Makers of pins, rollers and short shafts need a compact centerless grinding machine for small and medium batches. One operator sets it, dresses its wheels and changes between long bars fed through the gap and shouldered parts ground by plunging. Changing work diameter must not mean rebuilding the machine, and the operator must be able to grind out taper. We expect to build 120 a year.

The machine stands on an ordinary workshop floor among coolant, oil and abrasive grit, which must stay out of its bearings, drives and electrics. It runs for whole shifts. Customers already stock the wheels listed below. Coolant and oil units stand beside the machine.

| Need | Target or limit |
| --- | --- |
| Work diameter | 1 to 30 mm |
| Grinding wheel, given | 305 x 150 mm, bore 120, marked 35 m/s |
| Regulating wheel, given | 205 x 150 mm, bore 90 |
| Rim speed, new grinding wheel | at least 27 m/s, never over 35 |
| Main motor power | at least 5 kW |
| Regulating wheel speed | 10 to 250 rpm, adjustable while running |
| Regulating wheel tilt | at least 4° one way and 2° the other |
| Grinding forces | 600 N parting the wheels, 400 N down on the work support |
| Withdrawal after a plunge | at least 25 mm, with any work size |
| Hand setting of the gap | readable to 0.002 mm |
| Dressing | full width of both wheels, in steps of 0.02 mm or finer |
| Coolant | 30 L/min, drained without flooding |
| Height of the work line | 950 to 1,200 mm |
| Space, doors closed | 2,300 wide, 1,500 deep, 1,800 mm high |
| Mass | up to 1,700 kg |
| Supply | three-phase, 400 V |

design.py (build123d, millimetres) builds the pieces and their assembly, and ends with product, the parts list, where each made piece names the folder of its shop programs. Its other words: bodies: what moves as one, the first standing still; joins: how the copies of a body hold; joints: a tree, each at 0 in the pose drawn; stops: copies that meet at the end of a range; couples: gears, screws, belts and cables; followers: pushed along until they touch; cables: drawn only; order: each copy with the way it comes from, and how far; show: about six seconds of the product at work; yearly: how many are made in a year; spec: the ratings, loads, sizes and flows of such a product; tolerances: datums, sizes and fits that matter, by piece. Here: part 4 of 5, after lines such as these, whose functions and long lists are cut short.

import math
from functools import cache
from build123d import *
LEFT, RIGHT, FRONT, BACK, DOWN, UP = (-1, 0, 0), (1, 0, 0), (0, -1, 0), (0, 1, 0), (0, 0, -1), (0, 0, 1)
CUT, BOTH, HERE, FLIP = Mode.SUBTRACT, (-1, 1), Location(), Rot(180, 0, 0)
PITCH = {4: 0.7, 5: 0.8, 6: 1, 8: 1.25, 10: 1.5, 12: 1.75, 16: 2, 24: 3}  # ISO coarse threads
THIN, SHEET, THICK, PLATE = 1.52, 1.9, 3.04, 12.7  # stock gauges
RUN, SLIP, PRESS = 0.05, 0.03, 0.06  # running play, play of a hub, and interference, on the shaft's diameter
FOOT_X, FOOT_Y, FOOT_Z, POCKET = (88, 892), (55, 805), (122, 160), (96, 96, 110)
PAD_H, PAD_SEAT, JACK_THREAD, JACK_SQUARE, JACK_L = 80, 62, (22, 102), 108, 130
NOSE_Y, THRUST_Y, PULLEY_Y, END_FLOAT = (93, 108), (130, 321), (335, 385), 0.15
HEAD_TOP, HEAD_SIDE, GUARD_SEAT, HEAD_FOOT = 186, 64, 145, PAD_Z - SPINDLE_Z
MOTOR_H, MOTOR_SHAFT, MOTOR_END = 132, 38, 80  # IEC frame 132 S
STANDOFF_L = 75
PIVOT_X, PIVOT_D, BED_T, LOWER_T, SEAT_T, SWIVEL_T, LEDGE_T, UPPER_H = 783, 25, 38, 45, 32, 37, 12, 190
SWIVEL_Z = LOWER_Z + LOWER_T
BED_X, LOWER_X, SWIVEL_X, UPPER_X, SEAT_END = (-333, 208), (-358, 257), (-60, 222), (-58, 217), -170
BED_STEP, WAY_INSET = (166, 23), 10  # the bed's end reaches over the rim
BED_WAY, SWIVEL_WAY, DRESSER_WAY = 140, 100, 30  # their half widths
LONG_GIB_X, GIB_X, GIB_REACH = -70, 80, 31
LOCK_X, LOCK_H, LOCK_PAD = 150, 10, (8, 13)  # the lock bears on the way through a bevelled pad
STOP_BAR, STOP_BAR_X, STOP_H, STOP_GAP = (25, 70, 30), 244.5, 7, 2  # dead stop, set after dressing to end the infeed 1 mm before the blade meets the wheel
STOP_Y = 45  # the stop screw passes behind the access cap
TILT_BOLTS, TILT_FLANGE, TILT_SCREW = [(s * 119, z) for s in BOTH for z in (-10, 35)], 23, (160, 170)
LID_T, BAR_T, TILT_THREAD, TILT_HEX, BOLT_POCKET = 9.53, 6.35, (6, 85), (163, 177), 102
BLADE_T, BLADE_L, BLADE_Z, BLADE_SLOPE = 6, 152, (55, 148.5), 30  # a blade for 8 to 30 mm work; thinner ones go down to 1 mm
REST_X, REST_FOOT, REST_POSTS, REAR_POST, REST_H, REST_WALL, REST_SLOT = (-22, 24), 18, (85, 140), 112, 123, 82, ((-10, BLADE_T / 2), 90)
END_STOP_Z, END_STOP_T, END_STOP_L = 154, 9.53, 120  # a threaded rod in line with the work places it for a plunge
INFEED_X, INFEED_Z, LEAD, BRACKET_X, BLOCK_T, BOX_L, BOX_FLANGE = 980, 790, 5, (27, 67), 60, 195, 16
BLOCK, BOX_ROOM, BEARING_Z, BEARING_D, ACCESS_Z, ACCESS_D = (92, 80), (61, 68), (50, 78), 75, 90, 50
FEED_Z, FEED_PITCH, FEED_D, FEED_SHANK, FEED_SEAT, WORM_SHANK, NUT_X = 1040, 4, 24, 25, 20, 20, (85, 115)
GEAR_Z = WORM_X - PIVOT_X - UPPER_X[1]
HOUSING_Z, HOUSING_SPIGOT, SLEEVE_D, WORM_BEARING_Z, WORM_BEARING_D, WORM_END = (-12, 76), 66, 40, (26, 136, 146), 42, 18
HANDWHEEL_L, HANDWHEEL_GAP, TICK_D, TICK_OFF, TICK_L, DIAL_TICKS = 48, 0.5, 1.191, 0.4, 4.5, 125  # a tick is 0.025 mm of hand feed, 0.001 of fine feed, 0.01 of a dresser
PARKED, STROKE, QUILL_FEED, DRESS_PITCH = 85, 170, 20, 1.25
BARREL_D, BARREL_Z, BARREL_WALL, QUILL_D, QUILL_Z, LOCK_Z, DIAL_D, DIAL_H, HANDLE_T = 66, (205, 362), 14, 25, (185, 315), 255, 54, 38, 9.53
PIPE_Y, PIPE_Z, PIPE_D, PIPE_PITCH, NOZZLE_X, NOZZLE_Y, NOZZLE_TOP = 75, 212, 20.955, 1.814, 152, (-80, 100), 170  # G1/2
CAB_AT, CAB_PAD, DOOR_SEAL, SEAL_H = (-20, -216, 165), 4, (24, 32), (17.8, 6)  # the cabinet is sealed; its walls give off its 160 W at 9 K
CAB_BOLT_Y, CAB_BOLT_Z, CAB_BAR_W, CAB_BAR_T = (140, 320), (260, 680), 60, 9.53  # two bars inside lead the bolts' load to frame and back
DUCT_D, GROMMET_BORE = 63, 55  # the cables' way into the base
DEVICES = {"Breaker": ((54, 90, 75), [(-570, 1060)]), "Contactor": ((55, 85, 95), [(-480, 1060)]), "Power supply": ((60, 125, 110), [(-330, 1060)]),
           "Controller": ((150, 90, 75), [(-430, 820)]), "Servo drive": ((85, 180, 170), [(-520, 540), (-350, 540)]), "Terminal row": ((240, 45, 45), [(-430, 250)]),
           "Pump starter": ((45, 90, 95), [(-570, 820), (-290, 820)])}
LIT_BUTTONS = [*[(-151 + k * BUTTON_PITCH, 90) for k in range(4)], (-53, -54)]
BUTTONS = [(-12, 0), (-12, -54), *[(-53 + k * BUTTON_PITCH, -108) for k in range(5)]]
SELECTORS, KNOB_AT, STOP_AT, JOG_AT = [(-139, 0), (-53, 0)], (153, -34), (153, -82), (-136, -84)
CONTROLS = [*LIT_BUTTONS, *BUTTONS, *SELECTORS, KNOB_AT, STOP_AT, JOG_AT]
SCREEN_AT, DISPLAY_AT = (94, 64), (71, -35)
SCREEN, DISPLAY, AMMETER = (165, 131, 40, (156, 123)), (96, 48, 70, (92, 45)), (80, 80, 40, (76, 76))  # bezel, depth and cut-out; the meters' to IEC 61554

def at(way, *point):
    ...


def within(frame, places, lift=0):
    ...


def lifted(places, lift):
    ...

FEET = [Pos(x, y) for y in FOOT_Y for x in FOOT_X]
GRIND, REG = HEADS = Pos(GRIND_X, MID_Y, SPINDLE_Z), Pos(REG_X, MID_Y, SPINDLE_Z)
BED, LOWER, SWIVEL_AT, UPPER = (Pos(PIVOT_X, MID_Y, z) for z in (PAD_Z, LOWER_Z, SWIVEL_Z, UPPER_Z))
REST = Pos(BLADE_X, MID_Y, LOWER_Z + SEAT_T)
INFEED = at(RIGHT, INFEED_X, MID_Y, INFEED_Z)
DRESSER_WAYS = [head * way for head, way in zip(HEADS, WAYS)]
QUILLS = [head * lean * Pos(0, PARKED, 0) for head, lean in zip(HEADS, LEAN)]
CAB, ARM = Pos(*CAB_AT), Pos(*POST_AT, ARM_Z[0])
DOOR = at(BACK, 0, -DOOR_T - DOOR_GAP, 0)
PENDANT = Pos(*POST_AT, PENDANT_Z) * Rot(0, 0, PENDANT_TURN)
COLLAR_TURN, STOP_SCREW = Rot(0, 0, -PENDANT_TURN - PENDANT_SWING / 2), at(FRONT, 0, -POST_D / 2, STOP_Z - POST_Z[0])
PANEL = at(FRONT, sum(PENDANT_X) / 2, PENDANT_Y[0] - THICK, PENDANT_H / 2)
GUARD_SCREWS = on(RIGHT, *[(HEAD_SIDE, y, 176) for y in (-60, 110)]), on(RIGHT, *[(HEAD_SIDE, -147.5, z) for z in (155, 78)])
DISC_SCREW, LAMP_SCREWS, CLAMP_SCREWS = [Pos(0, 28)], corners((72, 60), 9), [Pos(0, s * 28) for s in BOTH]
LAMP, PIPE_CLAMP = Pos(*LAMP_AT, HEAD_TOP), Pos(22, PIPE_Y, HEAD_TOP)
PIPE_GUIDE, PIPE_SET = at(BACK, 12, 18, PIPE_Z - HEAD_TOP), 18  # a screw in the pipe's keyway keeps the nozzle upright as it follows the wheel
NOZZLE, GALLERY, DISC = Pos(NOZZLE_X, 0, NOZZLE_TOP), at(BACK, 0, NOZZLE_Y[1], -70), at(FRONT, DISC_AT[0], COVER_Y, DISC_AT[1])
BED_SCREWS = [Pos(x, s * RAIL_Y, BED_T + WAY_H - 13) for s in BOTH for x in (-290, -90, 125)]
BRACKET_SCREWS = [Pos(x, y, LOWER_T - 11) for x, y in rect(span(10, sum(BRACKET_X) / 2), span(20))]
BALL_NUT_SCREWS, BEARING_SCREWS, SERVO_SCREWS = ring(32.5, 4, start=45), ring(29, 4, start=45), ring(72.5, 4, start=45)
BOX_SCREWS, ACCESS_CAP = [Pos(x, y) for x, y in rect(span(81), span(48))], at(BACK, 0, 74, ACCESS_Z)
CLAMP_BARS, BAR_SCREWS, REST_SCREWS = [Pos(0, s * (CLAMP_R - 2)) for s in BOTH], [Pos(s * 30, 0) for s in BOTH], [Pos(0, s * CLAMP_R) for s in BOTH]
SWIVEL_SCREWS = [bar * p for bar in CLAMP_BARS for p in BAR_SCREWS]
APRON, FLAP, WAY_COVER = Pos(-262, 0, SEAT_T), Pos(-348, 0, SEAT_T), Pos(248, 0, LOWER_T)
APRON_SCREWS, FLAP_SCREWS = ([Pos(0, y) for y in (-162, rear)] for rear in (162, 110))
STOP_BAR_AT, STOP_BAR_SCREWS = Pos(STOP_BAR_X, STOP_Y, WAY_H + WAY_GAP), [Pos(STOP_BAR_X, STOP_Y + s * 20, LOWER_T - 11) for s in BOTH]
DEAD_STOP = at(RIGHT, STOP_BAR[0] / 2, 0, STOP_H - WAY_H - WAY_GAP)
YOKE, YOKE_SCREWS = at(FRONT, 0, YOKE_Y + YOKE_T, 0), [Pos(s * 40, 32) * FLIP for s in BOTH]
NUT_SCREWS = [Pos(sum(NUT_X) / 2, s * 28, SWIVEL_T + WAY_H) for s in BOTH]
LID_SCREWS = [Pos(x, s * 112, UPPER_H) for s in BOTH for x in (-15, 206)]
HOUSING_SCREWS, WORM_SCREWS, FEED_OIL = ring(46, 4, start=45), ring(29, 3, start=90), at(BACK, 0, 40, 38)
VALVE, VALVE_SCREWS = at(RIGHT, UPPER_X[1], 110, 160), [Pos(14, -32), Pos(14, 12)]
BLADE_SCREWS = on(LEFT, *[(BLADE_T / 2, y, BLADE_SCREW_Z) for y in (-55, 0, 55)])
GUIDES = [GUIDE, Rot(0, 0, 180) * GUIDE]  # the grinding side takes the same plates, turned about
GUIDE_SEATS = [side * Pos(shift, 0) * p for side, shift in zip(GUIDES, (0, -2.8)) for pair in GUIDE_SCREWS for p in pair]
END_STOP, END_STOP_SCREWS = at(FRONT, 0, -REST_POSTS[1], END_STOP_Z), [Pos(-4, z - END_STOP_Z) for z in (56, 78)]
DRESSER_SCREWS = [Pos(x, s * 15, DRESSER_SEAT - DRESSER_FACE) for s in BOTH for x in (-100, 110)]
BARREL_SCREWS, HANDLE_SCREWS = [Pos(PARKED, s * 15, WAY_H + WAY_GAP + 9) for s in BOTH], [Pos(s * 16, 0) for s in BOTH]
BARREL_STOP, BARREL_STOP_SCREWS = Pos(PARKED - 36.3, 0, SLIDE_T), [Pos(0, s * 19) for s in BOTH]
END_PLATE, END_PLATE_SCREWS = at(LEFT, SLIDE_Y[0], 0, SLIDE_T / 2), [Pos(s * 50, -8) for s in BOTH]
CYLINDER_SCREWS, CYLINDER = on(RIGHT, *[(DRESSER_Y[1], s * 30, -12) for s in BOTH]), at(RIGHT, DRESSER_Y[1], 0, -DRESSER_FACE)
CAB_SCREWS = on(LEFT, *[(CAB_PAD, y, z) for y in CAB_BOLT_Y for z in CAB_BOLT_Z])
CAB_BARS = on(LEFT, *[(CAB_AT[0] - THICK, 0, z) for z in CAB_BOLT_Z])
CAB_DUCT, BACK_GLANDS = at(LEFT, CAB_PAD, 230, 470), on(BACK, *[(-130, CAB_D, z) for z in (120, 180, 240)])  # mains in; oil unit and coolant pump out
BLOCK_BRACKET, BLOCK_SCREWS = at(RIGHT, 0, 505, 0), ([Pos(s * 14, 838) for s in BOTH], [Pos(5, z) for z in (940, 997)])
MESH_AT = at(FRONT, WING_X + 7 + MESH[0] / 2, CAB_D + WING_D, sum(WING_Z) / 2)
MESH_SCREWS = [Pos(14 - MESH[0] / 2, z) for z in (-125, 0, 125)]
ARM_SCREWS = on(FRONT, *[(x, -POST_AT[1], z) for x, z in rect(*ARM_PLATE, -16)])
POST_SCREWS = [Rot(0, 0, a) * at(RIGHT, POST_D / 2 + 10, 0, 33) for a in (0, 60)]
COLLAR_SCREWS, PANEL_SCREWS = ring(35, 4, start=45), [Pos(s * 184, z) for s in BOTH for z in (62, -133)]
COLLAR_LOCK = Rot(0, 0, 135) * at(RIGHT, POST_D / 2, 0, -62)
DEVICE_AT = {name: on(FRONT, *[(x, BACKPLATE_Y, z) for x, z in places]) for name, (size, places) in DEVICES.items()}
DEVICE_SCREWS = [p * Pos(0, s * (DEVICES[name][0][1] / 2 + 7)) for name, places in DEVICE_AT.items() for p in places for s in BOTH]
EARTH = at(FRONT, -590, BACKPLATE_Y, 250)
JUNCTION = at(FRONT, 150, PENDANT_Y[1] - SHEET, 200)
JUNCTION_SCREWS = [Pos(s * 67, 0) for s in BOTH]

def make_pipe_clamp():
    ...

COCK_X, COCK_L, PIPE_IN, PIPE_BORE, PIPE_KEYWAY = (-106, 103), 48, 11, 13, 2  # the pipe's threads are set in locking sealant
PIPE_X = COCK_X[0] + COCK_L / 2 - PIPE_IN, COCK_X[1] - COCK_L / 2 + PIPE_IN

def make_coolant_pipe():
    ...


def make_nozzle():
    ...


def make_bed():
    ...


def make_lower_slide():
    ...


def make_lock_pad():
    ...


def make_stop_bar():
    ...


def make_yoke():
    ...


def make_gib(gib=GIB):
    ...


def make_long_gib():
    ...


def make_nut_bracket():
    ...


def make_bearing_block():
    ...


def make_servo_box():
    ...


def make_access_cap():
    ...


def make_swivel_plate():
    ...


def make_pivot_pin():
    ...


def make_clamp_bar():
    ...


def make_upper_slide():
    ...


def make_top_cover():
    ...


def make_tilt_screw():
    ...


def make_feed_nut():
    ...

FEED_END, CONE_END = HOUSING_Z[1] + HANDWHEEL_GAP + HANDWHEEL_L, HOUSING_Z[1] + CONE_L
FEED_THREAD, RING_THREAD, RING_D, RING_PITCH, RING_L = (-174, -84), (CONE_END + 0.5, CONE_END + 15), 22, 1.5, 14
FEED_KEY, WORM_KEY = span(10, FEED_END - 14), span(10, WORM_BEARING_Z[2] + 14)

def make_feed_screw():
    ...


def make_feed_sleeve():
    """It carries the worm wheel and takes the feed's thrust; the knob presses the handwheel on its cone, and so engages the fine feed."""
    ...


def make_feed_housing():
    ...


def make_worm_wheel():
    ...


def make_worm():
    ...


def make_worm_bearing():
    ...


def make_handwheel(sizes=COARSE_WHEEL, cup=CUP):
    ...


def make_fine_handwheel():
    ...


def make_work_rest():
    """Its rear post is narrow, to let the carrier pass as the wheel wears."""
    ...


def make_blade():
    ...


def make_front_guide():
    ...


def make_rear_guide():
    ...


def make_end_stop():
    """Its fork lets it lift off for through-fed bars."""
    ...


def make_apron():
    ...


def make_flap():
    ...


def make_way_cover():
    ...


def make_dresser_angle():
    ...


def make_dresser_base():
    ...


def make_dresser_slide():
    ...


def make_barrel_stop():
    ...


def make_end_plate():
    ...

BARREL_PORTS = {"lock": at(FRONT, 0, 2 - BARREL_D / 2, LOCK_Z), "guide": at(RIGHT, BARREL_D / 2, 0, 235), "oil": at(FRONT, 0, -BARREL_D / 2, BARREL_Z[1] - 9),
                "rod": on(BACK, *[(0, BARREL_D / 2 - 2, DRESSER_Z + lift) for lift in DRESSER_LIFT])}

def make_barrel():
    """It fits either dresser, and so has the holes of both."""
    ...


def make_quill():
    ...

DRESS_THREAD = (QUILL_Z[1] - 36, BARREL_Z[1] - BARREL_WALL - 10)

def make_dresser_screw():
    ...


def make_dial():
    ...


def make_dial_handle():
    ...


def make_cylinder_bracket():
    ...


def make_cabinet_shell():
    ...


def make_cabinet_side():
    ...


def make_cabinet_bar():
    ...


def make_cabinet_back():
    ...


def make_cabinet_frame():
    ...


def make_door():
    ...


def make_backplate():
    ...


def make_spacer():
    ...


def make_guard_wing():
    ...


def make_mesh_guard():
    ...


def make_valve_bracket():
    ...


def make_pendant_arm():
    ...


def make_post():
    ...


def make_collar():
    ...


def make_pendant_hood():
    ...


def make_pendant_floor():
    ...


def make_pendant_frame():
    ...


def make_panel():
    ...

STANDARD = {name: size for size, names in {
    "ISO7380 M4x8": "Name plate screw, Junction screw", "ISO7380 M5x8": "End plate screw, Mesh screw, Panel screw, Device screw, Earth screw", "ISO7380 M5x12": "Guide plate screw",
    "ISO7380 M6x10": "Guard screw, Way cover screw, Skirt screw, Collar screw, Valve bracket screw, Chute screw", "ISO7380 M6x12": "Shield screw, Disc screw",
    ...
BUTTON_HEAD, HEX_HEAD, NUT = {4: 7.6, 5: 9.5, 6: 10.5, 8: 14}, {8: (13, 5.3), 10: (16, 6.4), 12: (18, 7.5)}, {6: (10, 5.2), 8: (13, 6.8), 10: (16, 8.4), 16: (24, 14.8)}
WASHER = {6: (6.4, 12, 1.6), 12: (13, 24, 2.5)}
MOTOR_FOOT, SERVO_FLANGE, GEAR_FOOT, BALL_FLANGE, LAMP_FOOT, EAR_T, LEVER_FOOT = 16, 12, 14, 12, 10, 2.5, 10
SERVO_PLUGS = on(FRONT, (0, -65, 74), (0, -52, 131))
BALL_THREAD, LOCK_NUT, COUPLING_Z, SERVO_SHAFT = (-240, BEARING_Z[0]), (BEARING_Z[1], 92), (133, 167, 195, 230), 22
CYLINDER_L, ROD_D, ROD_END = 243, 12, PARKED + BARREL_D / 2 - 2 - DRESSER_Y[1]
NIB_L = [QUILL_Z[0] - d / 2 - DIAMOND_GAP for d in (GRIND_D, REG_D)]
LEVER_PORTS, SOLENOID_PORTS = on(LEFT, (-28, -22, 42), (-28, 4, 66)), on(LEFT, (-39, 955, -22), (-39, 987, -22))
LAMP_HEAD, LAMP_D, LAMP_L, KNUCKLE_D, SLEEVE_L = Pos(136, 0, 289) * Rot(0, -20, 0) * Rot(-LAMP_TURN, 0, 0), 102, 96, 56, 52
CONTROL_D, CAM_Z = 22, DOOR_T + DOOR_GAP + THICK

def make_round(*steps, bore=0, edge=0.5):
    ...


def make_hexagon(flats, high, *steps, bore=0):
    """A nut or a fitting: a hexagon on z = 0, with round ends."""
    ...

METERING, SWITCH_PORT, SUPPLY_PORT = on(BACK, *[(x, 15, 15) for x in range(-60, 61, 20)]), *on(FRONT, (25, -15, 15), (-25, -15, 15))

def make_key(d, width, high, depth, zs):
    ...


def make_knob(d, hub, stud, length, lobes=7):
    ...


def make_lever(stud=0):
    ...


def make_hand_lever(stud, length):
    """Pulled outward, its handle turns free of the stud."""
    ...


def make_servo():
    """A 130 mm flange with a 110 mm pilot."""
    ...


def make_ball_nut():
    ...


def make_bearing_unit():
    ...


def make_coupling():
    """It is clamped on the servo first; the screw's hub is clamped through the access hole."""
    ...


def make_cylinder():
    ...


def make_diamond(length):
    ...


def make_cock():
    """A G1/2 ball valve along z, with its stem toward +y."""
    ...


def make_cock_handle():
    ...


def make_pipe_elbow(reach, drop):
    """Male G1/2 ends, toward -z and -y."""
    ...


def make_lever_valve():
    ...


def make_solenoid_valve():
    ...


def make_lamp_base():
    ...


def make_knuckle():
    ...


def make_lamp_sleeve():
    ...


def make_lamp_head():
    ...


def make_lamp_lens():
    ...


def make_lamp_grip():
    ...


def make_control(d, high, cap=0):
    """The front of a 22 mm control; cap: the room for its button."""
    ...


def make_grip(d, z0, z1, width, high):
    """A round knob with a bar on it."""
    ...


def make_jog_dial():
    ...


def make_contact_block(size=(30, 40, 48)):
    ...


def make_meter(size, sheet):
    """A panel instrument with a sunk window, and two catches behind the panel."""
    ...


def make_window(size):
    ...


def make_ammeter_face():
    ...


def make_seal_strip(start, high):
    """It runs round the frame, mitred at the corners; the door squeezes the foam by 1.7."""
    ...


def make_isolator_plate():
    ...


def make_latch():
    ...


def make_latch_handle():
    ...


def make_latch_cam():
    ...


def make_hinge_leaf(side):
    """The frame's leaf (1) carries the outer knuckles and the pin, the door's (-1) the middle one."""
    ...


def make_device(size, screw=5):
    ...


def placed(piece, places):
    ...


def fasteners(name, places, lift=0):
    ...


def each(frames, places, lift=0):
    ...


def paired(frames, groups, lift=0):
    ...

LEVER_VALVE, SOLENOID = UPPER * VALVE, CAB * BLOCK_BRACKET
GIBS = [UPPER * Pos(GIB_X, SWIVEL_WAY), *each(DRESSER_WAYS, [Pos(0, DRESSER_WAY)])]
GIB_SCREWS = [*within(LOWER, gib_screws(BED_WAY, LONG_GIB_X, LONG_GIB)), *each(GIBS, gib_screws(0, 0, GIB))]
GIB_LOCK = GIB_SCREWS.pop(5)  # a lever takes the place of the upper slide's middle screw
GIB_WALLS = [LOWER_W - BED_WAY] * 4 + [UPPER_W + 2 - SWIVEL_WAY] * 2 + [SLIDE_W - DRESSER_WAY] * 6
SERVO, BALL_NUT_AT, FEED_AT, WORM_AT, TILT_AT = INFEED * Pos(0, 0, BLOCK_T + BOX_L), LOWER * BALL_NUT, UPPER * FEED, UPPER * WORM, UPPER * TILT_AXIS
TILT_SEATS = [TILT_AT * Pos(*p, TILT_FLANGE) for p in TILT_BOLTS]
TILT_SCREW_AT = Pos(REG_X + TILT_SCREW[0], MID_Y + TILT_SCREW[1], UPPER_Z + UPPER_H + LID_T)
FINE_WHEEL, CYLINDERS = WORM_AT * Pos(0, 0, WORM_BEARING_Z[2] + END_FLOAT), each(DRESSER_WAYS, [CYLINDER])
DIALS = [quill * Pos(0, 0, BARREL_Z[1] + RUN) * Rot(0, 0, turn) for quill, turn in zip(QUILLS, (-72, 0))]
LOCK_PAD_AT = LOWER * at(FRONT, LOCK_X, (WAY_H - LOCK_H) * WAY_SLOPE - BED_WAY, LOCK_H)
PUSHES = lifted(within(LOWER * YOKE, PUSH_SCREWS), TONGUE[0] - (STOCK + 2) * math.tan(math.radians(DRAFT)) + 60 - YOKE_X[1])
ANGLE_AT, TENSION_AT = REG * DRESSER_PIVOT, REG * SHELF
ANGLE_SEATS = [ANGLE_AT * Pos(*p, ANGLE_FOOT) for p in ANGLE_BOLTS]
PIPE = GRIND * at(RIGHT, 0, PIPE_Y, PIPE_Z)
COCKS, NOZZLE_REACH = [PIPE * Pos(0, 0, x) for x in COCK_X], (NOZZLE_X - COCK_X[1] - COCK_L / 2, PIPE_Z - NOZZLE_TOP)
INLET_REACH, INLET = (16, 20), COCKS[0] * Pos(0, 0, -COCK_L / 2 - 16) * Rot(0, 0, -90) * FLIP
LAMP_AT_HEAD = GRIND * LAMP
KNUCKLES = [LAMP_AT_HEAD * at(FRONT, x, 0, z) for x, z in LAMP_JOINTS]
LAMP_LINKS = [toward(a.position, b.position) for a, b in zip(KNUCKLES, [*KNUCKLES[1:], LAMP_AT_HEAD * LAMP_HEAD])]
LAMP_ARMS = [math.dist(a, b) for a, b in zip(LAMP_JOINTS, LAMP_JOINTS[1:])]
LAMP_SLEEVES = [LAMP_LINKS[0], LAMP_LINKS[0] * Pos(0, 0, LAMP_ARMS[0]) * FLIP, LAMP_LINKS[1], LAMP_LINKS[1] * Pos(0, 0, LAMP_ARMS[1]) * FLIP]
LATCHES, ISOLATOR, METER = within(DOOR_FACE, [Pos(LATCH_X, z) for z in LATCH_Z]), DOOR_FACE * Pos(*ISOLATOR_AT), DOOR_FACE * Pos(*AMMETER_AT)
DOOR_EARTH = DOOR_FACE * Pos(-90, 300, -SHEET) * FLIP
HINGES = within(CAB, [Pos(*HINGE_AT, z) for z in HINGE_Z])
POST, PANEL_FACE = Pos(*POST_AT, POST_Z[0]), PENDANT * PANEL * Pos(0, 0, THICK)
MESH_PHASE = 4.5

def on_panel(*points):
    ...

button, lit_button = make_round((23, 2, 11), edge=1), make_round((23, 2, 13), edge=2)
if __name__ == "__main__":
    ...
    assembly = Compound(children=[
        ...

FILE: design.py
        *fasteners("Shield screw", paired([GRIND] * 2, GUARD_SCREWS), THICK),  # Shield screw

        GRIND * PIPE_CLAMP * make_pipe_clamp(),  # Pipe clamp-1

        *fasteners("Pipe clamp screw", within(GRIND * PIPE_CLAMP, CLAMP_SCREWS), 14),  # Pipe clamp screw
        GRIND * PIPE_CLAMP * Pos(0, 0, PIPE_Z - HEAD_TOP + PIPE_D / 2 + 25) * make_knob(50, 18, 8, 25),  # Pipe knob-1
        PIPE * make_coolant_pipe(),  # Coolant pipe-1
        *fasteners("Pipe guide screw", [GRIND * PIPE_CLAMP * PIPE_GUIDE], 0.8),  # Pipe guide screw
        *placed(make_cock(), COCKS),  # Coolant valve
        *placed(make_cock_handle(), COCKS),  # Coolant valve handle
        INLET * make_pipe_elbow(*INLET_REACH),  # Inlet elbow-1
        PIPE * Pos(0, 0, NOZZLE_X) * make_pipe_elbow(*NOZZLE_REACH),  # Nozzle elbow-1
        GRIND * NOZZLE * make_nozzle(),  # Nozzle-1
        *fasteners("Gallery plug", [GRIND * NOZZLE * GALLERY]),  # Gallery plug

        LAMP_AT_HEAD * make_lamp_base(),  # Lamp base-1
        *fasteners("Lamp screw", within(LAMP_AT_HEAD, LAMP_SCREWS), LAMP_FOOT),  # Lamp screw
        *placed(make_knuckle(), KNUCKLES),  # Lamp knuckle
        *placed(make_round((34, -27, 27), edge=5), KNUCKLES),  # Lamp pivot
        *placed(make_lamp_sleeve(), LAMP_SLEEVES),  # Lamp sleeve
        LAMP_LINKS[0] * make_round((19, SLEEVE_L, LAMP_ARMS[0] - SLEEVE_L)),  # Lower lamp arm-1
        LAMP_LINKS[1] * make_round((19, SLEEVE_L, LAMP_ARMS[1] - SLEEVE_L)),  # Upper lamp arm-1
        LAMP_LINKS[2] * make_lamp_sleeve() - LAMP_AT_HEAD * LAMP_HEAD * make_lamp_head(),  # Lamp neck-1
        LAMP_AT_HEAD * LAMP_HEAD * make_lamp_head(),  # Lamp head-1
        LAMP_AT_HEAD * LAMP_HEAD * make_round((LAMP_D, -LAMP_L / 2 - 12, -LAMP_L / 2), bore=66, edge=3),  # Lamp bezel-1
        LAMP_AT_HEAD * LAMP_HEAD * make_lamp_lens(),  # Lamp lens-1
        LAMP_AT_HEAD * LAMP_HEAD * make_lamp_grip(),  # Lamp grip-1

        BED * make_bed(),  # Bed-1
        *fasteners("Bed screw", within(BED, BED_SCREWS)),  # Bed screw
        LOWER * make_lower_slide(),  # Lower slide-1
        LOWER * Pos(LONG_GIB_X, BED_WAY) * make_long_gib(),  # Long gib-1
        *placed(make_gib(), GIBS),  # Gib
        *fasteners("Gib screw", GIB_SCREWS, 20),  # Gib screw
        *fasteners("Gib nut", [p * Pos(0, 0, wall - GIB_REACH) for p, wall in zip(GIB_SCREWS, GIB_WALLS)]),  # Gib nut
        LOCK_PAD_AT * make_lock_pad(),  # Lock pad-1
        LOCK_PAD_AT * Pos(0, 0, LOCK_PAD[1] + 30) * make_knob(48, 17, 10, 30),  # Slide lock-1
        GIB_LOCK * Pos(0, 0, 63 - 30) * Rot(0, 0, -60) * make_hand_lever(8, 63),  # Gib lock-1

        LOWER * STOP_BAR_AT * make_stop_bar(),  # Stop bar-1
        *fasteners("Stop bar screw", within(LOWER, STOP_BAR_SCREWS)),  # Stop bar screw
        *fasteners("Dead stop screw", [LOWER * at(RIGHT, BED_X[1] - WAY_INSET + STOP_GAP + 70, STOP_Y, STOP_H)]),  # Dead stop screw
        *fasteners("Dead stop nut", [LOWER * STOP_BAR_AT * DEAD_STOP]),  # Dead stop nut
        BALL_NUT_AT * make_nut_bracket(),  # Nut bracket-1
        *fasteners("Bracket screw", within(LOWER, BRACKET_SCREWS)),  # Bracket screw
        BALL_NUT_AT * make_ball_nut(),  # Ball nut-1
        *fasteners("Ball nut screw", within(BALL_NUT_AT, BALL_NUT_SCREWS), BALL_FLANGE),  # Ball nut screw
        INFEED * make_round((32, *BALL_THREAD), (25, BEARING_Z[0], 96), (20, 96, COUPLING_Z[1] - 2)),  # Ball screw-1
        INFEED * make_bearing_block(),  # Bearing block-1
        INFEED * make_bearing_unit(),  # Bearing outer ring-1
        INFEED * make_round((39, *BEARING_Z), bore=25),  # Bearing inner ring-1
        *fasteners("Bearing screw", within(INFEED, BEARING_SCREWS), BEARING_Z[1]),  # Bearing screw
        INFEED * make_round((38, *LOCK_NUT), bore=25),  # Lock nut-1
        INFEED * make_coupling(),  # Coupling-1
        INFEED * Pos(0, 0, BLOCK_T) * make_servo_box(),  # Servo box-1
        *fasteners("Box screw", within(INFEED, BOX_SCREWS), BLOCK_T + BOX_FLANGE),  # Box screw
        INFEED * Pos(0, 0, BLOCK_T) * ACCESS_CAP * make_access_cap(),  # Access cap-1
        SERVO * make_servo(),  # Infeed servo-1
        SERVO * make_round((SERVO_SHAFT, -55, 40)),  # Infeed servo shaft-1
        *placed(make_round((34, 10, 34), (28, 34, 58), (32, 58, 70), (25, 70, 80), edge=1), within(SERVO, SERVO_PLUGS)),  # Servo plug
        *fasteners("Servo screw", within(SERVO, SERVO_SCREWS), SERVO_FLANGE),  # Servo screw
        REST * make_work_rest(),  # Work rest-1
        *fasteners("Rest screw", within(REST, REST_SCREWS), REST_FOOT),  # Rest screw
        REST * at(RIGHT, -BLADE_T / 2, 0, BLADE_Z[0]) * make_blade(),  # Blade-1
        *fasteners("Blade washer", within(REST, BLADE_SCREWS), BLADE_T),  # Blade washer
        *fasteners("Blade screw", within(REST, BLADE_SCREWS), BLADE_T + WASHER[6][2]),  # Blade screw
        *placed(make_front_guide(), within(REST, GUIDES)),  # Front guide
        *placed(make_rear_guide(), within(REST, GUIDES)),  # Rear guide
        *fasteners("Guide plate screw", within(REST, GUIDE_SEATS), THIN),  # Guide plate screw
        REST * END_STOP * make_end_stop(),  # End stop-1
        *fasteners("End stop rod", [REST * END_STOP], END_STOP_L / 2),  # End stop rod
        *fasteners("End stop nut", [REST * END_STOP * Pos(0, 0, z) for z in (END_STOP_T, -NUT[6][1])]),  # End stop nut
        *fasteners("End stop screw", within(REST * END_STOP, END_STOP_SCREWS), END_STOP_T),  # End stop screw
        LOWER * APRON * make_apron(),  # Apron-1
        LOWER * FLAP * make_flap(),  # Flap-1
        *fasteners("Skirt screw", paired(within(LOWER, [APRON, FLAP]), [APRON_SCREWS, FLAP_SCREWS]), 3),  # Skirt screw
        LOWER * WAY_COVER * make_way_cover(),  # Way cover-1
        *fasteners("Way cover screw", within(LOWER * WAY_COVER, APRON_SCREWS), SHEET),  # Way cover screw

        *placed(make_pivot_pin(), [SWIVEL_AT, TILT_AT, ANGLE_AT]),  # Pivot pin
        SWIVEL_AT * make_swivel_plate(),  # Swivel plate-1
        *placed(make_clamp_bar(), within(SWIVEL_AT, CLAMP_BARS, LEDGE_T)),  # Clamp bar
        *fasteners("Swivel screw", within(SWIVEL_AT, SWIVEL_SCREWS), LEDGE_T + BAR_T),  # Swivel screw
        LOWER * YOKE * make_yoke(),  # Yoke-1
        *fasteners("Yoke screw", within(LOWER * YOKE, YOKE_SCREWS)),  # Yoke screw
        *fasteners("Push screw", PUSHES),  # Push screw

        UPPER * make_upper_slide(),  # Upper slide-1
        SWIVEL_AT * at(RIGHT, NUT_X[0], 0, FEED_Z - SWIVEL_Z) * make_feed_nut(),  # Feed nut-1
        *fasteners("Feed nut screw", within(SWIVEL_AT, NUT_SCREWS), 16),  # Feed nut screw
        FEED_AT * make_feed_screw(),  # Feed screw-1
        FEED_AT * Pos(0, 0, GEAR_Z) * Rot(0, 0, MESH_PHASE) * make_worm_wheel(),  # Worm wheel-1
        FEED_AT * make_feed_sleeve(),  # Feed sleeve-1
        FEED_AT * make_feed_housing(),  # Feed housing-1
        *fasteners("Housing screw", within(FEED_AT, HOUSING_SCREWS), 10),  # Housing screw
        FEED_AT * Pos(0, 0, CONE_END + END_FLOAT) * make_round((38, 0, RING_L), bore=RING_D),  # Feed lock nut-1
        FEED_AT * make_key(FEED_SEAT, 6, 6, 3.5, FEED_KEY),  # Handwheel key-1
        WORM_AT * Pos(0, 0, WORM_KEY[0] - FEED_KEY[0]) * Pos((WORM_END - FEED_SEAT) / 2, 0) * make_key(FEED_SEAT, 6, 6, 3.5, FEED_KEY),  # Handwheel key-2
        FEED_AT * Pos(0, 0, FEED_END - HANDWHEEL_L) * make_handwheel(),  # Handwheel-1
        FEED_AT * Pos(0, 0, FEED_END) * make_knob(50, 28, 10, 20),  # Fine feed knob-1
        WORM_AT * make_worm(),  # Worm-1
        WORM_AT * make_worm_bearing(),  # Worm bearing-1
        *fasteners("Worm bearing screw", within(WORM_AT, WORM_SCREWS), WORM_BEARING_Z[2] - 5.5),  # Worm bearing screw
        FINE_WHEEL * make_fine_handwheel(),  # Fine handwheel-1
        FINE_WHEEL * make_round((25, HANDWHEEL_L, HANDWHEEL_L + 4), bore=10.5),  # Handwheel washer-1
        *fasteners("Handwheel screw", [FINE_WHEEL], HANDWHEEL_L + 4),  # Handwheel screw
        UPPER * Pos(0, 0, UPPER_H) * make_top_cover(),  # Top cover-1
        *fasteners("Top cover screw", within(UPPER, LID_SCREWS), LID_T),  # Top cover screw
        *fasteners("Tilt washer", TILT_SEATS),  # Tilt washer
        *fasteners("Tilt bolt", TILT_SEATS, WASHER[12][2]),  # Tilt bolt
        TILT_SCREW_AT * make_tilt_screw(),  # Tilt screw-1
        LEVER_VALVE * make_lever_valve(),  # Lever valve-1
        LEVER_VALVE * Pos(-12, 4, 108) * Rot(0, 0, 90) * make_lever(20),  # Valve lever-1
        *fasteners("Valve screw", within(LEVER_VALVE, VALVE_SCREWS), LEVER_FOOT),  # Valve screw

        ANGLE_AT * make_dresser_angle(),  # Dresser angle-1
        *fasteners("Dresser washer", ANGLE_SEATS),  # Dresser washer
        *fasteners("Dresser bolt", ANGLE_SEATS, WASHER[12][2]),  # Dresser bolt
        *placed(make_dresser_base(), DRESSER_WAYS),  # Dresser base
        *fasteners("Dresser base screw", each(DRESSER_WAYS, DRESSER_SCREWS), 25),  # Dresser base screw
        *placed(make_dresser_slide(), DRESSER_WAYS),  # Dresser slide
        *placed(make_end_plate(), each(DRESSER_WAYS, [END_PLATE])),  # End plate
        *fasteners("End plate screw", each(DRESSER_WAYS, within(END_PLATE, END_PLATE_SCREWS)), THICK),  # End plate screw
        *placed(make_barrel(), QUILLS),  # Barrel
        *fasteners("Barrel screw", [p * FLIP for p in each(DRESSER_WAYS, BARREL_SCREWS)]),  # Barrel screw
        *placed(make_barrel_stop(), each(DRESSER_WAYS, [BARREL_STOP])),  # Barrel stop
        *fasteners("Barrel stop screw", each(DRESSER_WAYS, within(BARREL_STOP, BARREL_STOP_SCREWS)), PLATE),  # Barrel stop screw
        *fasteners("Oil plug", each(QUILLS, [BARREL_PORTS["oil"]])),  # Oil plug
        *placed(make_dresser_screw(), lifted(DIALS, -BARREL_Z[1] - RUN)),  # Dresser screw
        *placed(make_dial(), DIALS),  # Dial
        *fasteners("Dial screw", each(DIALS, [at(RIGHT, 25, 0, DIAL_H / 2)])),  # Dial screw
        *placed(make_dial_handle(), lifted(DIALS, DIAL_H)),  # Dial handle
        *fasteners("Handle screw", each(DIALS, HANDLE_SCREWS), DIAL_H + HANDLE_T),  # Handle screw
        *placed(make_quill(), QUILLS),  # Quill
        QUILLS[0] * Pos(0, 0, QUILL_Z[0]) * make_diamond(NIB_L[0]),  # Short diamond-1
        QUILLS[1] * Pos(0, 0, QUILL_Z[0]) * make_diamond(NIB_L[1]),  # Long diamond-1
        *fasteners("Guide screw", each(QUILLS, [BARREL_PORTS["guide"]]), -3),  # Guide screw
        *placed(make_lever(20), each(QUILLS, [BARREL_PORTS["lock"]], 1.5)),  # Quill lock
        *placed(make_cylinder_bracket(), CYLINDERS),  # Cylinder bracket
        *fasteners("Cylinder screw", each(DRESSER_WAYS, CYLINDER_SCREWS), PLATE),  # Cylinder screw
        *placed(make_cylinder(), CYLINDERS),  # Cylinder
        *placed(make_round((10, ROD_END - 10, ROD_END), (ROD_D, ROD_END, CYLINDER_L - 20)), CYLINDERS),  # Piston rod

        CAB * make_cabinet_back(),  # Cabinet back-1
        CAB * make_cabinet_shell(),  # Cabinet shell-1
        CAB * make_cabinet_side(),  # Cabinet side-1
        *placed(make_cabinet_bar(), CAB_BARS),  # Cabinet bar
        CAB * make_cabinet_frame(),  # Cabinet frame-1
        CAB * make_backplate(),  # Backplate-1
        CAB * make_guard_wing(),  # Guard wing-1
        CAB * MESH_AT * make_mesh_guard(),  # Mesh guard-1
        *fasteners("Mesh screw", within(CAB * MESH_AT, MESH_SCREWS), THIN),  # Mesh screw
        *placed(make_spacer(), CAB_SCREWS),  # Spacer
        *fasteners("Cabinet bolt", CAB_SCREWS, CAB_PAD - CAB_AT[0] + THICK + CAB_BAR_T),  # Cabinet bolt
        CAB_DUCT * Pos(0, 0, CAB_PAD - CAB_AT[0]) * make_round((DUCT_D + 6, -2, 0), (DUCT_D, 0, THICK), (DUCT_D + 6, THICK, THICK + 2), bore=GROMMET_BORE),  # Grommet-1
        SOLENOID * make_valve_bracket(),  # Valve bracket-1
        SOLENOID * make_solenoid_valve(),  # Solenoid valve-1
        *fasteners("Valve bracket screw", paired([SOLENOID] * 2, BLOCK_SCREWS), THICK),  # Valve bracket screw
        *placed(make_device(DEVICES["Breaker"][0]), within(CAB, DEVICE_AT["Breaker"])),  # Breaker
        *placed(make_device(DEVICES["Contactor"][0]), within(CAB, DEVICE_AT["Contactor"])),  # Contactor
        *placed(make_device(DEVICES["Power supply"][0]), within(CAB, DEVICE_AT["Power supply"])),  # Power supply
        *placed(make_device(DEVICES["Controller"][0]), within(CAB, DEVICE_AT["Controller"])),  # Controller
        *placed(make_device(DEVICES["Servo drive"][0]), within(CAB, DEVICE_AT["Servo drive"])),  # Servo drive
        *placed(make_device(DEVICES["Terminal row"][0]), within(CAB, DEVICE_AT["Terminal row"])),  # Terminal row
        *placed(make_device(DEVICES["Pump starter"][0]), within(CAB, DEVICE_AT["Pump starter"])),  # Pump starter
        *fasteners("Device screw", within(CAB, DEVICE_SCREWS), EAR_T),  # Device screw
        *fasteners("Earth screw", [CAB * EARTH]),  # Earth screw
        CAB * make_seal_strip(0, SEAL_H[0]),  # Seal carrier-1
        CAB * make_seal_strip(*SEAL_H),  # Door seal-1
        CAB * DOOR * make_door(),  # Door-1
        DOOR_EARTH * make_round((7.5, 0, 1), (6, 1, 16), edge=0.2),  # Earth stud-1
        *fasteners("Earth washer", [DOOR_EARTH], 1),  # Earth washer
        *fasteners("Earth nut", [DOOR_EARTH], 1 + WASHER[6][2]),  # Earth nut
        *placed(make_hinge_leaf(1), HINGES),  # Frame leaf
        *placed(make_hinge_leaf(-1), HINGES),  # Door leaf
        *placed(make_latch(), LATCHES),  # Latch

        *placed(make_latch_handle(), LATCHES),  # Latch handle
        *placed(make_hexagon(27, 5, bore=CONTROL_D), lifted(LATCHES, -SHEET - 5)),  # Latch nut
        *placed(make_latch_cam(), LATCHES),  # Latch cam
        ISOLATOR * make_isolator_plate(),  # Isolator plate-1
        ISOLATOR * make_grip(68, 22, 32, 20, 24),  # Isolator handle-1
        ISOLATOR * Pos(0, 0, -SHEET) * make_contact_block((60, 70, 75)),  # Isolator switch-1
        METER * make_meter(AMMETER, SHEET),  # Ammeter-1
        METER * make_ammeter_face(),  # Ammeter face-1

        ARM * make_pendant_arm(),  # Pendant arm-1
        *fasteners("Arm screw", within(ARM, ARM_SCREWS), 11),  # Arm screw
        POST * make_post(),  # Post-1
        *fasteners("Post screw", within(ARM, POST_SCREWS)),  # Post screw
        *fasteners("Stop screw", [POST * STOP_SCREW]),  # Stop screw
        PENDANT * COLLAR_TURN * make_collar(),  # Collar-1
        PENDANT * COLLAR_TURN * COLLAR_LOCK * Pos(0, 0, 20) * Rot(0, 0, -90) * make_hand_lever(10, 20),  # Pendant lock-1
        *fasteners("Collar screw", within(PENDANT * COLLAR_TURN, COLLAR_SCREWS), SHEET),  # Collar screw
        PENDANT * make_pendant_floor(),  # Pendant floor-1
        PENDANT * make_pendant_hood(),  # Pendant hood-1
        PENDANT * PANEL * make_pendant_frame(),  # Pendant frame-1
        PENDANT * JUNCTION * Rot(0, 0, 90) * make_device((40, 120, 30), 4),  # Junction block-1
        *fasteners("Junction screw", within(PENDANT * JUNCTION, JUNCTION_SCREWS), EAR_T),  # Junction screw
        PENDANT * PANEL * make_panel(),  # Panel-1
        *fasteners("Panel screw", within(PANEL_FACE, PANEL_SCREWS)),  # Panel screw
        *placed(make_control(34, 10, 23), on_panel(*LIT_BUTTONS)),  # Lit button bezel
        *placed(lit_button, on_panel(LIT_BUTTONS[0])),  # Red lens
        *placed(lit_button, on_panel(*LIT_BUTTONS[1:4])),  # Green lens
        *placed(lit_button, on_panel(LIT_BUTTONS[4])),  # White lens
        *placed(make_control(29, 9, 23), on_panel(*BUTTONS)),  # Button bezel
        *placed(button, on_panel(*BUTTONS)),  # Button
        *placed(make_control(29, 9, 23), on_panel(*SELECTORS)),  # Selector bezel
        *placed(make_grip(23, 2, 12, 7, 12), [p * Rot(0, 0, 30) for p in on_panel(*SELECTORS)]),  # Selector
        *placed(make_control(30, 3), on_panel(KNOB_AT)),  # Speed knob bezel
        *placed(make_round((25, 3, 19), edge=2), on_panel(KNOB_AT)),  # Speed knob
        *placed(make_control(52, 3), on_panel(STOP_AT)),  # Emergency stop collar
        *placed(make_round((24, 3, 16), (40, 16, 30), edge=3), on_panel(STOP_AT)),  # Emergency stop
        *placed(make_control(80, 6), on_panel(JOG_AT)),  # Jog dial bezel
        *placed(make_jog_dial(), on_panel(JOG_AT)),  # Jog dial
        *placed(make_contact_block(), lifted(on_panel(*CONTROLS), -THICK)),  # Contact block
        *placed(make_meter(SCREEN, THICK), on_panel(SCREEN_AT)),  # Touch screen
        *placed(make_window(SCREEN), on_panel(SCREEN_AT)),  # Touch screen glass
        *placed(make_meter(DISPLAY, THICK), on_panel(DISPLAY_AT)),  # Speed display
        *placed(make_window(DISPLAY), on_panel(DISPLAY_AT)),  # Speed display window
    ])


# ---------------------------------------------------------------- product

def copies(text):
    """The text "Bush 1-3, Dial 2, Base" stands for Bush-1 to Bush-3, Dial-2 and Base-1."""
    found = []
    for entry in text.split(", "):
        name, _, numbers = entry.rpartition(" ") if entry[-1].isdigit() else (entry, "", "1")
        first, _, last = numbers.partition("-")
        found += [name] if name[0] == "@" else [f"{name}-{n}" for n in range(int(first), int(last or first) + 1)]
    return found


def nth(side, *names, count=1):
    """The copies that belong to the left (0) or the right (1) head."""
    return ", ".join(f"{name} {side * count + 1}-{(side + 1) * count}" for name in names)


def point(place, z=0):
    return [round(v, 3) for v in (place * Pos(0, 0, z)).position]


def way(place, sign=1):
    return [round(sign * v, 5) for v in (place.z_axis.direction if isinstance(place, Location) else place)]


def thread(male, d, z0, z1, pitch=None, place=HERE):
    return {"male": male, "d": d, "pitch": pitch or PITCH[d], "from": point(place, z0), "to": point(place, z1)}


def bought(name, parts, *threads):
    """parts: the unit's pieces, each with material, finish, grams and, if it has its own, threads."""
    return {piece: {"bought": name, "material": material, "finish": finish, "grams": grams, **({"threads": [*own, *threads]} if own or threads else {})}
            for piece, (material, finish, grams, *own) in parts.items()}


def joint(name, kind, on_, place, limits=None, holds_by=None, **more):
    holds = {"holds_by": holds_by if holds_by == "hand" else copies(holds_by)} if holds_by else {}
    return {"name": name, "type": kind, "on": on_, "moves": name, "at": point(place), "axis": way(place), **({"range": list(limits)} if limits else {}), **holds, **more}


def put(names, source=UP, travel=60, sign=1, **more):
    return {"put": copies(names), **(more if "path" in more or "in_place" in more else {"from": way(source, sign), "travel": travel, **more})}


def group(name, first, *steps):
    return {"group": name, "steps": [{"put": copies(first)}, *steps]}


def cable(kind, start, end, *between, body="frame"):
    """An end is a body and a place whose z looks out of the terminal or port; the points between stay with one body."""
    points = [point(start[1]), *map(list, between), point(end[1])]
    ways = [way(start[1]), *[way((Vector(c) - Vector(a)).normalized()) for a, c in zip(points, points[2:])], way(end[1], -1)]
    return {"d": kind[0], "finish": kind[1], "through": [list(row) for row in zip([start[0], *[body] * len(between), end[0]], points, ways)]}


WHITE, GREY, PALE, BLACK = "#dcdcd8 paint", "#566275 paint", "#b9bec8 paint", "#1c1c1e paint"
STEEL, BLACKENED, PLASTIC, RUBBER = "steel", "blackened steel", "black plastic", "black rubber"

IRON, SHEET_STEEL, MILD, C45, ALLOY, BRONZE, ALUMINIUM = "cast iron", "steel DC01", "mild steel S235", "steel C45", "alloy steel 42CrMo4", "phosphor bronze", "aluminium 6061-T6"
MADE = {
    (IRON, WHITE): "Base, Servo box, Pendant arm, Dresser base, Dresser slide, Barrel",
    (IRON, GREY): "Wheelhead, Carrier, Wheel cover, Regulating cover, Bed, Lower slide, Swivel plate, Upper slide, Work rest, Dresser angle",
    (IRON, "#5d524e paint"): "Foot pad",
    (IRON, "cast iron"): "Motor pulley, Spindle pulley, Nut bracket",
    (SHEET_STEEL, WHITE): "Front plate, Side plate, Rear plate, Belt guard, Belt guard back, Belt cover, Belt cover back, End plate, Cabinet back, Cabinet shell, Cabinet side, Cabinet frame, Backplate, Guard wing, "
                          "Door, Valve bracket, Pendant floor, Pendant hood, Pendant frame",
    (SHEET_STEEL, "#c6c9d2 paint"): "Panel, Inspection disc",
    (SHEET_STEEL, BLACK): "Mesh guard",
    (MILD, WHITE): "Motor plate, Cylinder bracket, Post, Collar, Bearing block, Cabinet bar",
    (MILD, GREY): "Top cover, Tension plate",
    (MILD, BLACKENED): "Clamp bar, Dial handle, End washer, Spacer, Stop bar, Yoke, Barrel stop, End stop",
    (C45, BLACKENED): "Jack screw, Tilt screw, Bearing cap, Grinding flange, Regulating flange, Balance weight",
    (C45, STEEL): "Thrust collar, Pivot pin, Feed screw, Feed sleeve, Worm, Quill, Dresser screw",
    (ALLOY, STEEL): "Spindle, Grinding arbor, Regulating arbor",
    ("tool steel O1", STEEL): "Blade",
    (BRONZE, "bronze"): "Bush, Gib, Long gib, Feed nut, Worm wheel, Worm bearing, Lock pad",
    (IRON, PALE): "Feed housing",
    (ALUMINIUM, PALE): "Handwheel, Fine handwheel, Cap centre, Access cap, Dial",
    (ALUMINIUM, GREY): "Pipe clamp, Nozzle",
    ("aluminium 5052-H32", "#62626a paint"): "Name plate",
    ("aluminium 5052-H32", BLACK): "Data plate",
    ("stainless steel 304", "stainless steel"): "Guard plate, Way cover, Chute, Coolant pipe, Front guide, Rear guide",
    ("rubber NBR", RUBBER): "Apron, Flap"}
MADE_THREADS = {
    "Base": [thread(False, 24, *FOOT_Z, place=foot) for foot in FEET], "Jack screw": [thread(True, 24, *JACK_THREAD)],
    "Carrier": [thread(False, 12, 124, 160, place=Pos(*TILT_SCREW))], "Tilt screw": [thread(True, 12, *TILT_THREAD)],
    "Feed nut": [thread(False, FEED_D, 0, NUT_X[1] - NUT_X[0], FEED_PITCH)], "Feed screw": [thread(True, FEED_D, *FEED_THREAD, FEED_PITCH), thread(True, RING_D, *RING_THREAD, RING_PITCH)],
    "Coolant pipe": [thread(True, PIPE_D, z, z - s * PIPE_IN, PIPE_PITCH) for z, s in zip(PIPE_X, BOTH)],
    "Quill": [thread(False, 12, QUILL_Z[1] - 42, QUILL_Z[1], DRESS_PITCH)], "Dresser screw": [thread(True, 12, *DRESS_THREAD, DRESS_PITCH)]}
NECK, SOCKET, PORT = thread(True, CONTROL_D, 0, -16, 1), thread(False, CONTROL_D, 0, -16, 1), thread(True, 6, 0, -5)


def pipe_threads(male, *ends):
    return [thread(male, PIPE_D, z, z + length, PIPE_PITCH, place) for place, z, length in ends]


def elbow_threads(reach, drop):
    return pipe_threads(True, (at(DOWN, 0, 0, 0), reach, PIPE_IN), (at(FRONT, 0, 0, 0), drop, PIPE_IN))


BOUGHT = {
    **{name: {"bought": size, "finish": {"Panel screw": "brass", "End plate screw": WHITE}.get(name, BLACKENED)} for name, size in STANDARD.items()},
    **bought("cable gland M25x1.5", {"Cable gland": ("PA6", PLASTIC, 20, thread(True, 25, 0, -11, 1.5))}),
    **bought("gland nut M25x1.5", {"Gland nut": ("PA6", PLASTIC, 4, thread(False, 25, 0, 6, 1.5))}),
    **bought("grommet for a 63 mm hole", {"Grommet": ("rubber", RUBBER, 12)}),
    **bought("IEC foot motor 132S B3, 5.5 kW, 1450 rpm, 400 V", {"Motor": ("aluminium", "grey paint", 40500), "Motor shaft": (C45, STEEL, 1500, thread(False, 12, MOTOR_END, MOTOR_END - 26))}),
    **bought("servo gear motor 1.5 kW, 4:1, 500 rpm, 400 V", {"Gear motor": ("aluminium", BLACK, 14000), "Gear motor shaft": (C45, STEEL, 970, thread(False, 12, 49, 23))}),
    **bought("servo motor 1.5 kW, 130 mm flange, 400 V", {"Infeed servo": ("aluminium", "#2c2c30 paint", 6000), "Infeed servo shaft": (C45, STEEL, 280), "Servo plug": ("aluminium", "#77796a paint", 90)}),
    **bought("banded V-belt, three ribs A 74", {"V-belt": ("rubber", RUBBER, 750)}),
    **bought("timing belt HTD 1120-8M-30", {"Timing belt": ("rubber", RUBBER, 190)}),
    **bought("timing pulley HTD 44-8M-30, bore 40 with keyway", {"Large timing pulley": (C45, BLACKENED, 2600)}),
    **bought("timing pulley HTD 28-8M-30, bore 28 with keyway", {"Small timing pulley": (C45, BLACKENED, 1000)}),
    **bought("hexagon standoff M6 x 75, male to female", {"Standoff": (MILD, "zinc steel", 50, thread(True, 6, 0, -10), thread(False, 6, STANDOFF_L, STANDOFF_L - 12))}),
    **bought("rotary shaft seal 80 x 100 x 10, type A, nbr", {"Spindle seal": ("rubber", RUBBER, 60)}),
    **bought("rotary shaft seal 60 x 85 x 8, type A, nbr", {"Cover seal": ("rubber", RUBBER, 50)}),
    **bought("shim ring 40 x 50 x 1, steel, DIN 988", {"Shim": (MILD, STEEL, 5.5)}),
    **bought("vitrified alumina grinding wheel 305 x 150 x 120, 35 m/s, with blotters", {"Grinding wheel": ("ceramic", "#f0975a matt plastic", 20000), "Blotter": ("card", "#d8d8dc matt plastic", 4)}),
    **bought("rubber-bonded regulating wheel 205 x 150 x 90", {"Regulating wheel": ("ceramic", "#bfa582 matt plastic", 10000)}),
    **bought("diamond locating pin 10 p6 x 24, hardened and ground", {"Locating pin": (C45, STEEL, 12)}),
    **bought("parallel key DIN6885 A 12 x 8 x 40", {"Spindle key": (C45, STEEL, 28)}),
    **bought("parallel key DIN6885 A 6 x 6 x 20", {"Handwheel key": (C45, STEEL, 5)}),
    **bought("thick washer DIN7349 10.5 x 25 x 4", {"Handwheel washer": (MILD, BLACKENED, 12)}),
    **bought("compression fitting M6 for 6 mm tube", {"Oil fitting": ("brass", "brass", 10, PORT)}),
    **bought("compression elbow M6 for 6 mm tube", {"Oil elbow": ("brass", "brass", 16, PORT)}),
    **bought("compression swivel tee M6 for 6 mm tube", {"Oil tee": ("brass", "brass", 40, PORT)}),
    **bought("oil distributor with seven metering valves, 0.5 L/min of VG 10 to a bearing room", {"Oil distributor": ("brass", "brass", 1200, thread(False, 10, 0, -10, 1, SWITCH_PORT))}),
    **bought("oil pressure switch M10x1, 24 V, closes at 1.5 bar", {"Pressure switch": ("brass", "brass", 90, thread(True, 10, 0, -8, 1))}),
    **bought("star knob 50, M8x25 stud", {"Pipe knob": ("PA6", PLASTIC, 45, thread(True, 8, 0, -25))}),
    **bought("star knob 48, M10x30 stud", {"Slide lock": ("PA6", PLASTIC, 55, thread(True, 10, 0, -30))}),
    **bought("adjustable hand lever 78, M8x63 stud", {"Gib lock": ("zinc", BLACK, 150, thread(True, 8, 0, -63))}),
    **bought("adjustable hand lever 78, M10x20 stud with a brass tip", {"Pendant lock": ("zinc", BLACK, 140, thread(True, 10, 0, -20))}),
    **bought("star knob 50, M10x20 stud", {"Fine feed knob": ("PA6", PLASTIC, 50, thread(True, 10, 0, -20))}),
    **bought("adjustable ball lever 95 on a serrated hub, M10x20 stud with a brass tip", {"Quill lock": (MILD, BLACKENED, 170, thread(True, 10, 0, -20))}),
    **bought("mini ball valve G1/2, T handle, 15 bar", {"Coolant valve": ("brass", "nickel", 95, *pipe_threads(False, *[(HERE, s * COCK_L / 2, -s * PIPE_IN) for s in BOTH])),
                                                        "Coolant valve handle": ("aluminium", "red paint", 8)}),
    **bought("hose elbow G1/2, male", {"Inlet elbow": ("brass", "brass", 90, *elbow_threads(*INLET_REACH)[:1])}),
    **bought("elbow G1/2, male to male", {"Nozzle elbow": ("brass", "nickel", 130, *elbow_threads(*NOZZLE_REACH))}),
    **bought("LED machine lamp 24 V 12 W on a friction-jointed arm", {
        "Lamp base": ("aluminium", BLACK, 300), "Lamp knuckle": ("PA6", PLASTIC, 60), "Lamp pivot": (MILD, "chrome", 60), "Lamp sleeve": ("PA6", PLASTIC, 15),
        "Lower lamp arm": ("aluminium", "aluminium", 40), "Upper lamp arm": ("aluminium", "aluminium", 40), "Lamp neck": ("PA6", PLASTIC, 15), "Lamp head": ("aluminium", "aluminium", 450),
        "Lamp bezel": ("PA6", PLASTIC, 50), "Lamp lens": ("glass", "clear", 60), "Lamp grip": ("PA6", PLASTIC, 15)}),
    **bought("ball screw and nut 32 x 5, thread 290 long, 18.8 kN", {"Ball screw": ("bearing steel", "bright steel", 2100, thread(True, 32, *BALL_THREAD, LEAD), thread(True, 25, BEARING_Z[1], 96, 1.5)),
                                                                     "Ball nut": ("bearing steel", STEEL, 620, thread(False, 32, -40, BALL_FLANGE, LEAD))}),
    **bought("screw-mounted angular contact thrust bearing 25 x 75 x 28", {"Bearing outer ring": ("bearing steel", STEEL, 580), "Bearing inner ring": ("bearing steel", STEEL, 140)}),
    **bought("precision lock nut M25x1.5", {"Lock nut": (C45, BLACKENED, 70, thread(False, 25, *LOCK_NUT, 1.5))}),
    **bought("precision lock nut M22x1.5", {"Feed lock nut": (C45, BLACKENED, 80, thread(False, RING_D, 0, RING_L, RING_PITCH))}),
    **bought("disc coupling with clamp hubs, bores 20 and 22, 40 Nm", {"Coupling": ("aluminium", "aluminium", 520)}),
    **bought("hydraulic lever valve 4/3 with throttle, 30 bar", {"Lever valve": (IRON, "#33363c paint", 1500, *[thread(False, 6, 0, -8, place=p) for p in LEVER_PORTS]), "Valve lever": (MILD, BLACKENED, 170)}),
    **bought("hydraulic solenoid valve 4/3 with throttle, 24 V, 30 bar", {"Solenoid valve": (IRON, "#44464a paint", 2000, *[thread(False, 6, 0, -8, place=p) for p in (*SOLENOID_PORTS, *BLOCK_SCREWS[1])])}),
    **bought("hydraulic cylinder 40/12 x 170, M24x1.5 nose, 30 bar", {"Cylinder": (MILD, WHITE, 1700, thread(True, 24, -2, PLATE, 1.5)),
                                                                      "Piston rod": (C45, "chrome", 350, thread(True, 10, ROD_END, ROD_END - 10))}),
    **bought("dressing diamond 1 carat, M10, 30 long", {"Short diamond": (C45, STEEL, 35, thread(True, 10, 0, 12))}),
    **bought("dressing diamond 1 carat, M10, 80 long", {"Long diamond": (C45, STEEL, 95, thread(True, 10, 0, 12))}),
    **bought("motor circuit breaker, 3 poles, 400 V 25 A", {"Breaker": ("PA6", "grey plastic", 350)}),
    **bought("contactor with overload relay, 400 V 7.5 kW, coil 24 V", {"Contactor": ("PA6", "grey plastic", 550)}),
    **bought("motor starter with overload relay, 400 V 0.75 kW, coil 24 V", {"Pump starter": ("PA6", "grey plastic", 400)}),
    **bought("power supply 400 V to 24 V 120 W", {"Power supply": ("aluminium", "aluminium", 650)}),
    **bought("motion controller with safety relay, 24 V", {"Controller": ("ABS", "grey plastic", 600)}),
    **bought("servo drive 400 V 1.5 kW", {"Servo drive": ("aluminium", PLASTIC, 2200)}),
    **bought("terminal row, 36 ways, 400 V", {"Terminal row": ("PA6", "grey plastic", 400)}),
    **bought("junction block, 36 ways, 24 V", {"Junction block": ("PA6", "grey plastic", 120)}),
    **bought("weld-on cabinet hinge 48 x 38, with a stop at 120 degrees", {"Frame leaf": (MILD, BLACK, 45), "Door leaf": (MILD, BLACK, 35)}),
    **bought("perimeter door seal, EPDM foam 8 x 6 in a self-adhesive PVC carrier", {"Seal carrier": ("PVC", PLASTIC, 350), "Door seal": ("foam", RUBBER, 30)}),
    **bought("weld stud M6 x 16, ISO 13918 PT, steel 4.8, copper plated", {"Earth stud": (MILD, "copper", 4, thread(True, 6, 2, 16))}),
    **bought("quarter-turn cabinet latch with a flat handle and a key cylinder", {"Latch": ("zinc", "chrome", 150, NECK), "Latch handle": ("zinc", "#3a3a3c paint", 90, thread(True, 8, -CAM_Z, -CAM_Z - 8))}),
    **bought("panel nut M22x1", {"Latch nut": (MILD, "zinc steel", 10, thread(False, CONTROL_D, 0, 5, 1))}),
    **bought("latch cam 85, M8", {"Latch cam": (MILD, "zinc steel", 75, thread(False, 8, -CAM_Z, -CAM_Z - 6))}),
    **bought("isolator handle for a 22 mm hole", {"Isolator plate": ("PA6", "#404044 plastic", 70, NECK), "Isolator handle": ("PA6", PLASTIC, 50)}),
    **bought("isolator switch, 3 poles, 400 V 32 A", {"Isolator switch": ("PA6", "grey plastic", 250, SOCKET)}),
    **bought("panel ammeter 80 x 80, 0 to 20 A", {"Ammeter": ("ABS", "#d9dbe2 plastic", 150), "Ammeter face": ("acrylic", "#eef0f8 plastic", 15)}),
    **bought("lit push button, 22 mm, 24 V", {"Lit button bezel": ("PC", "#dfe2e6 plastic", 15, NECK), "Red lens": ("PC", "#c8507c plastic", 3), "Green lens": ("PC", "#4fa3b0 plastic", 3),
                                              "White lens": ("PC", "white plastic", 3)}),
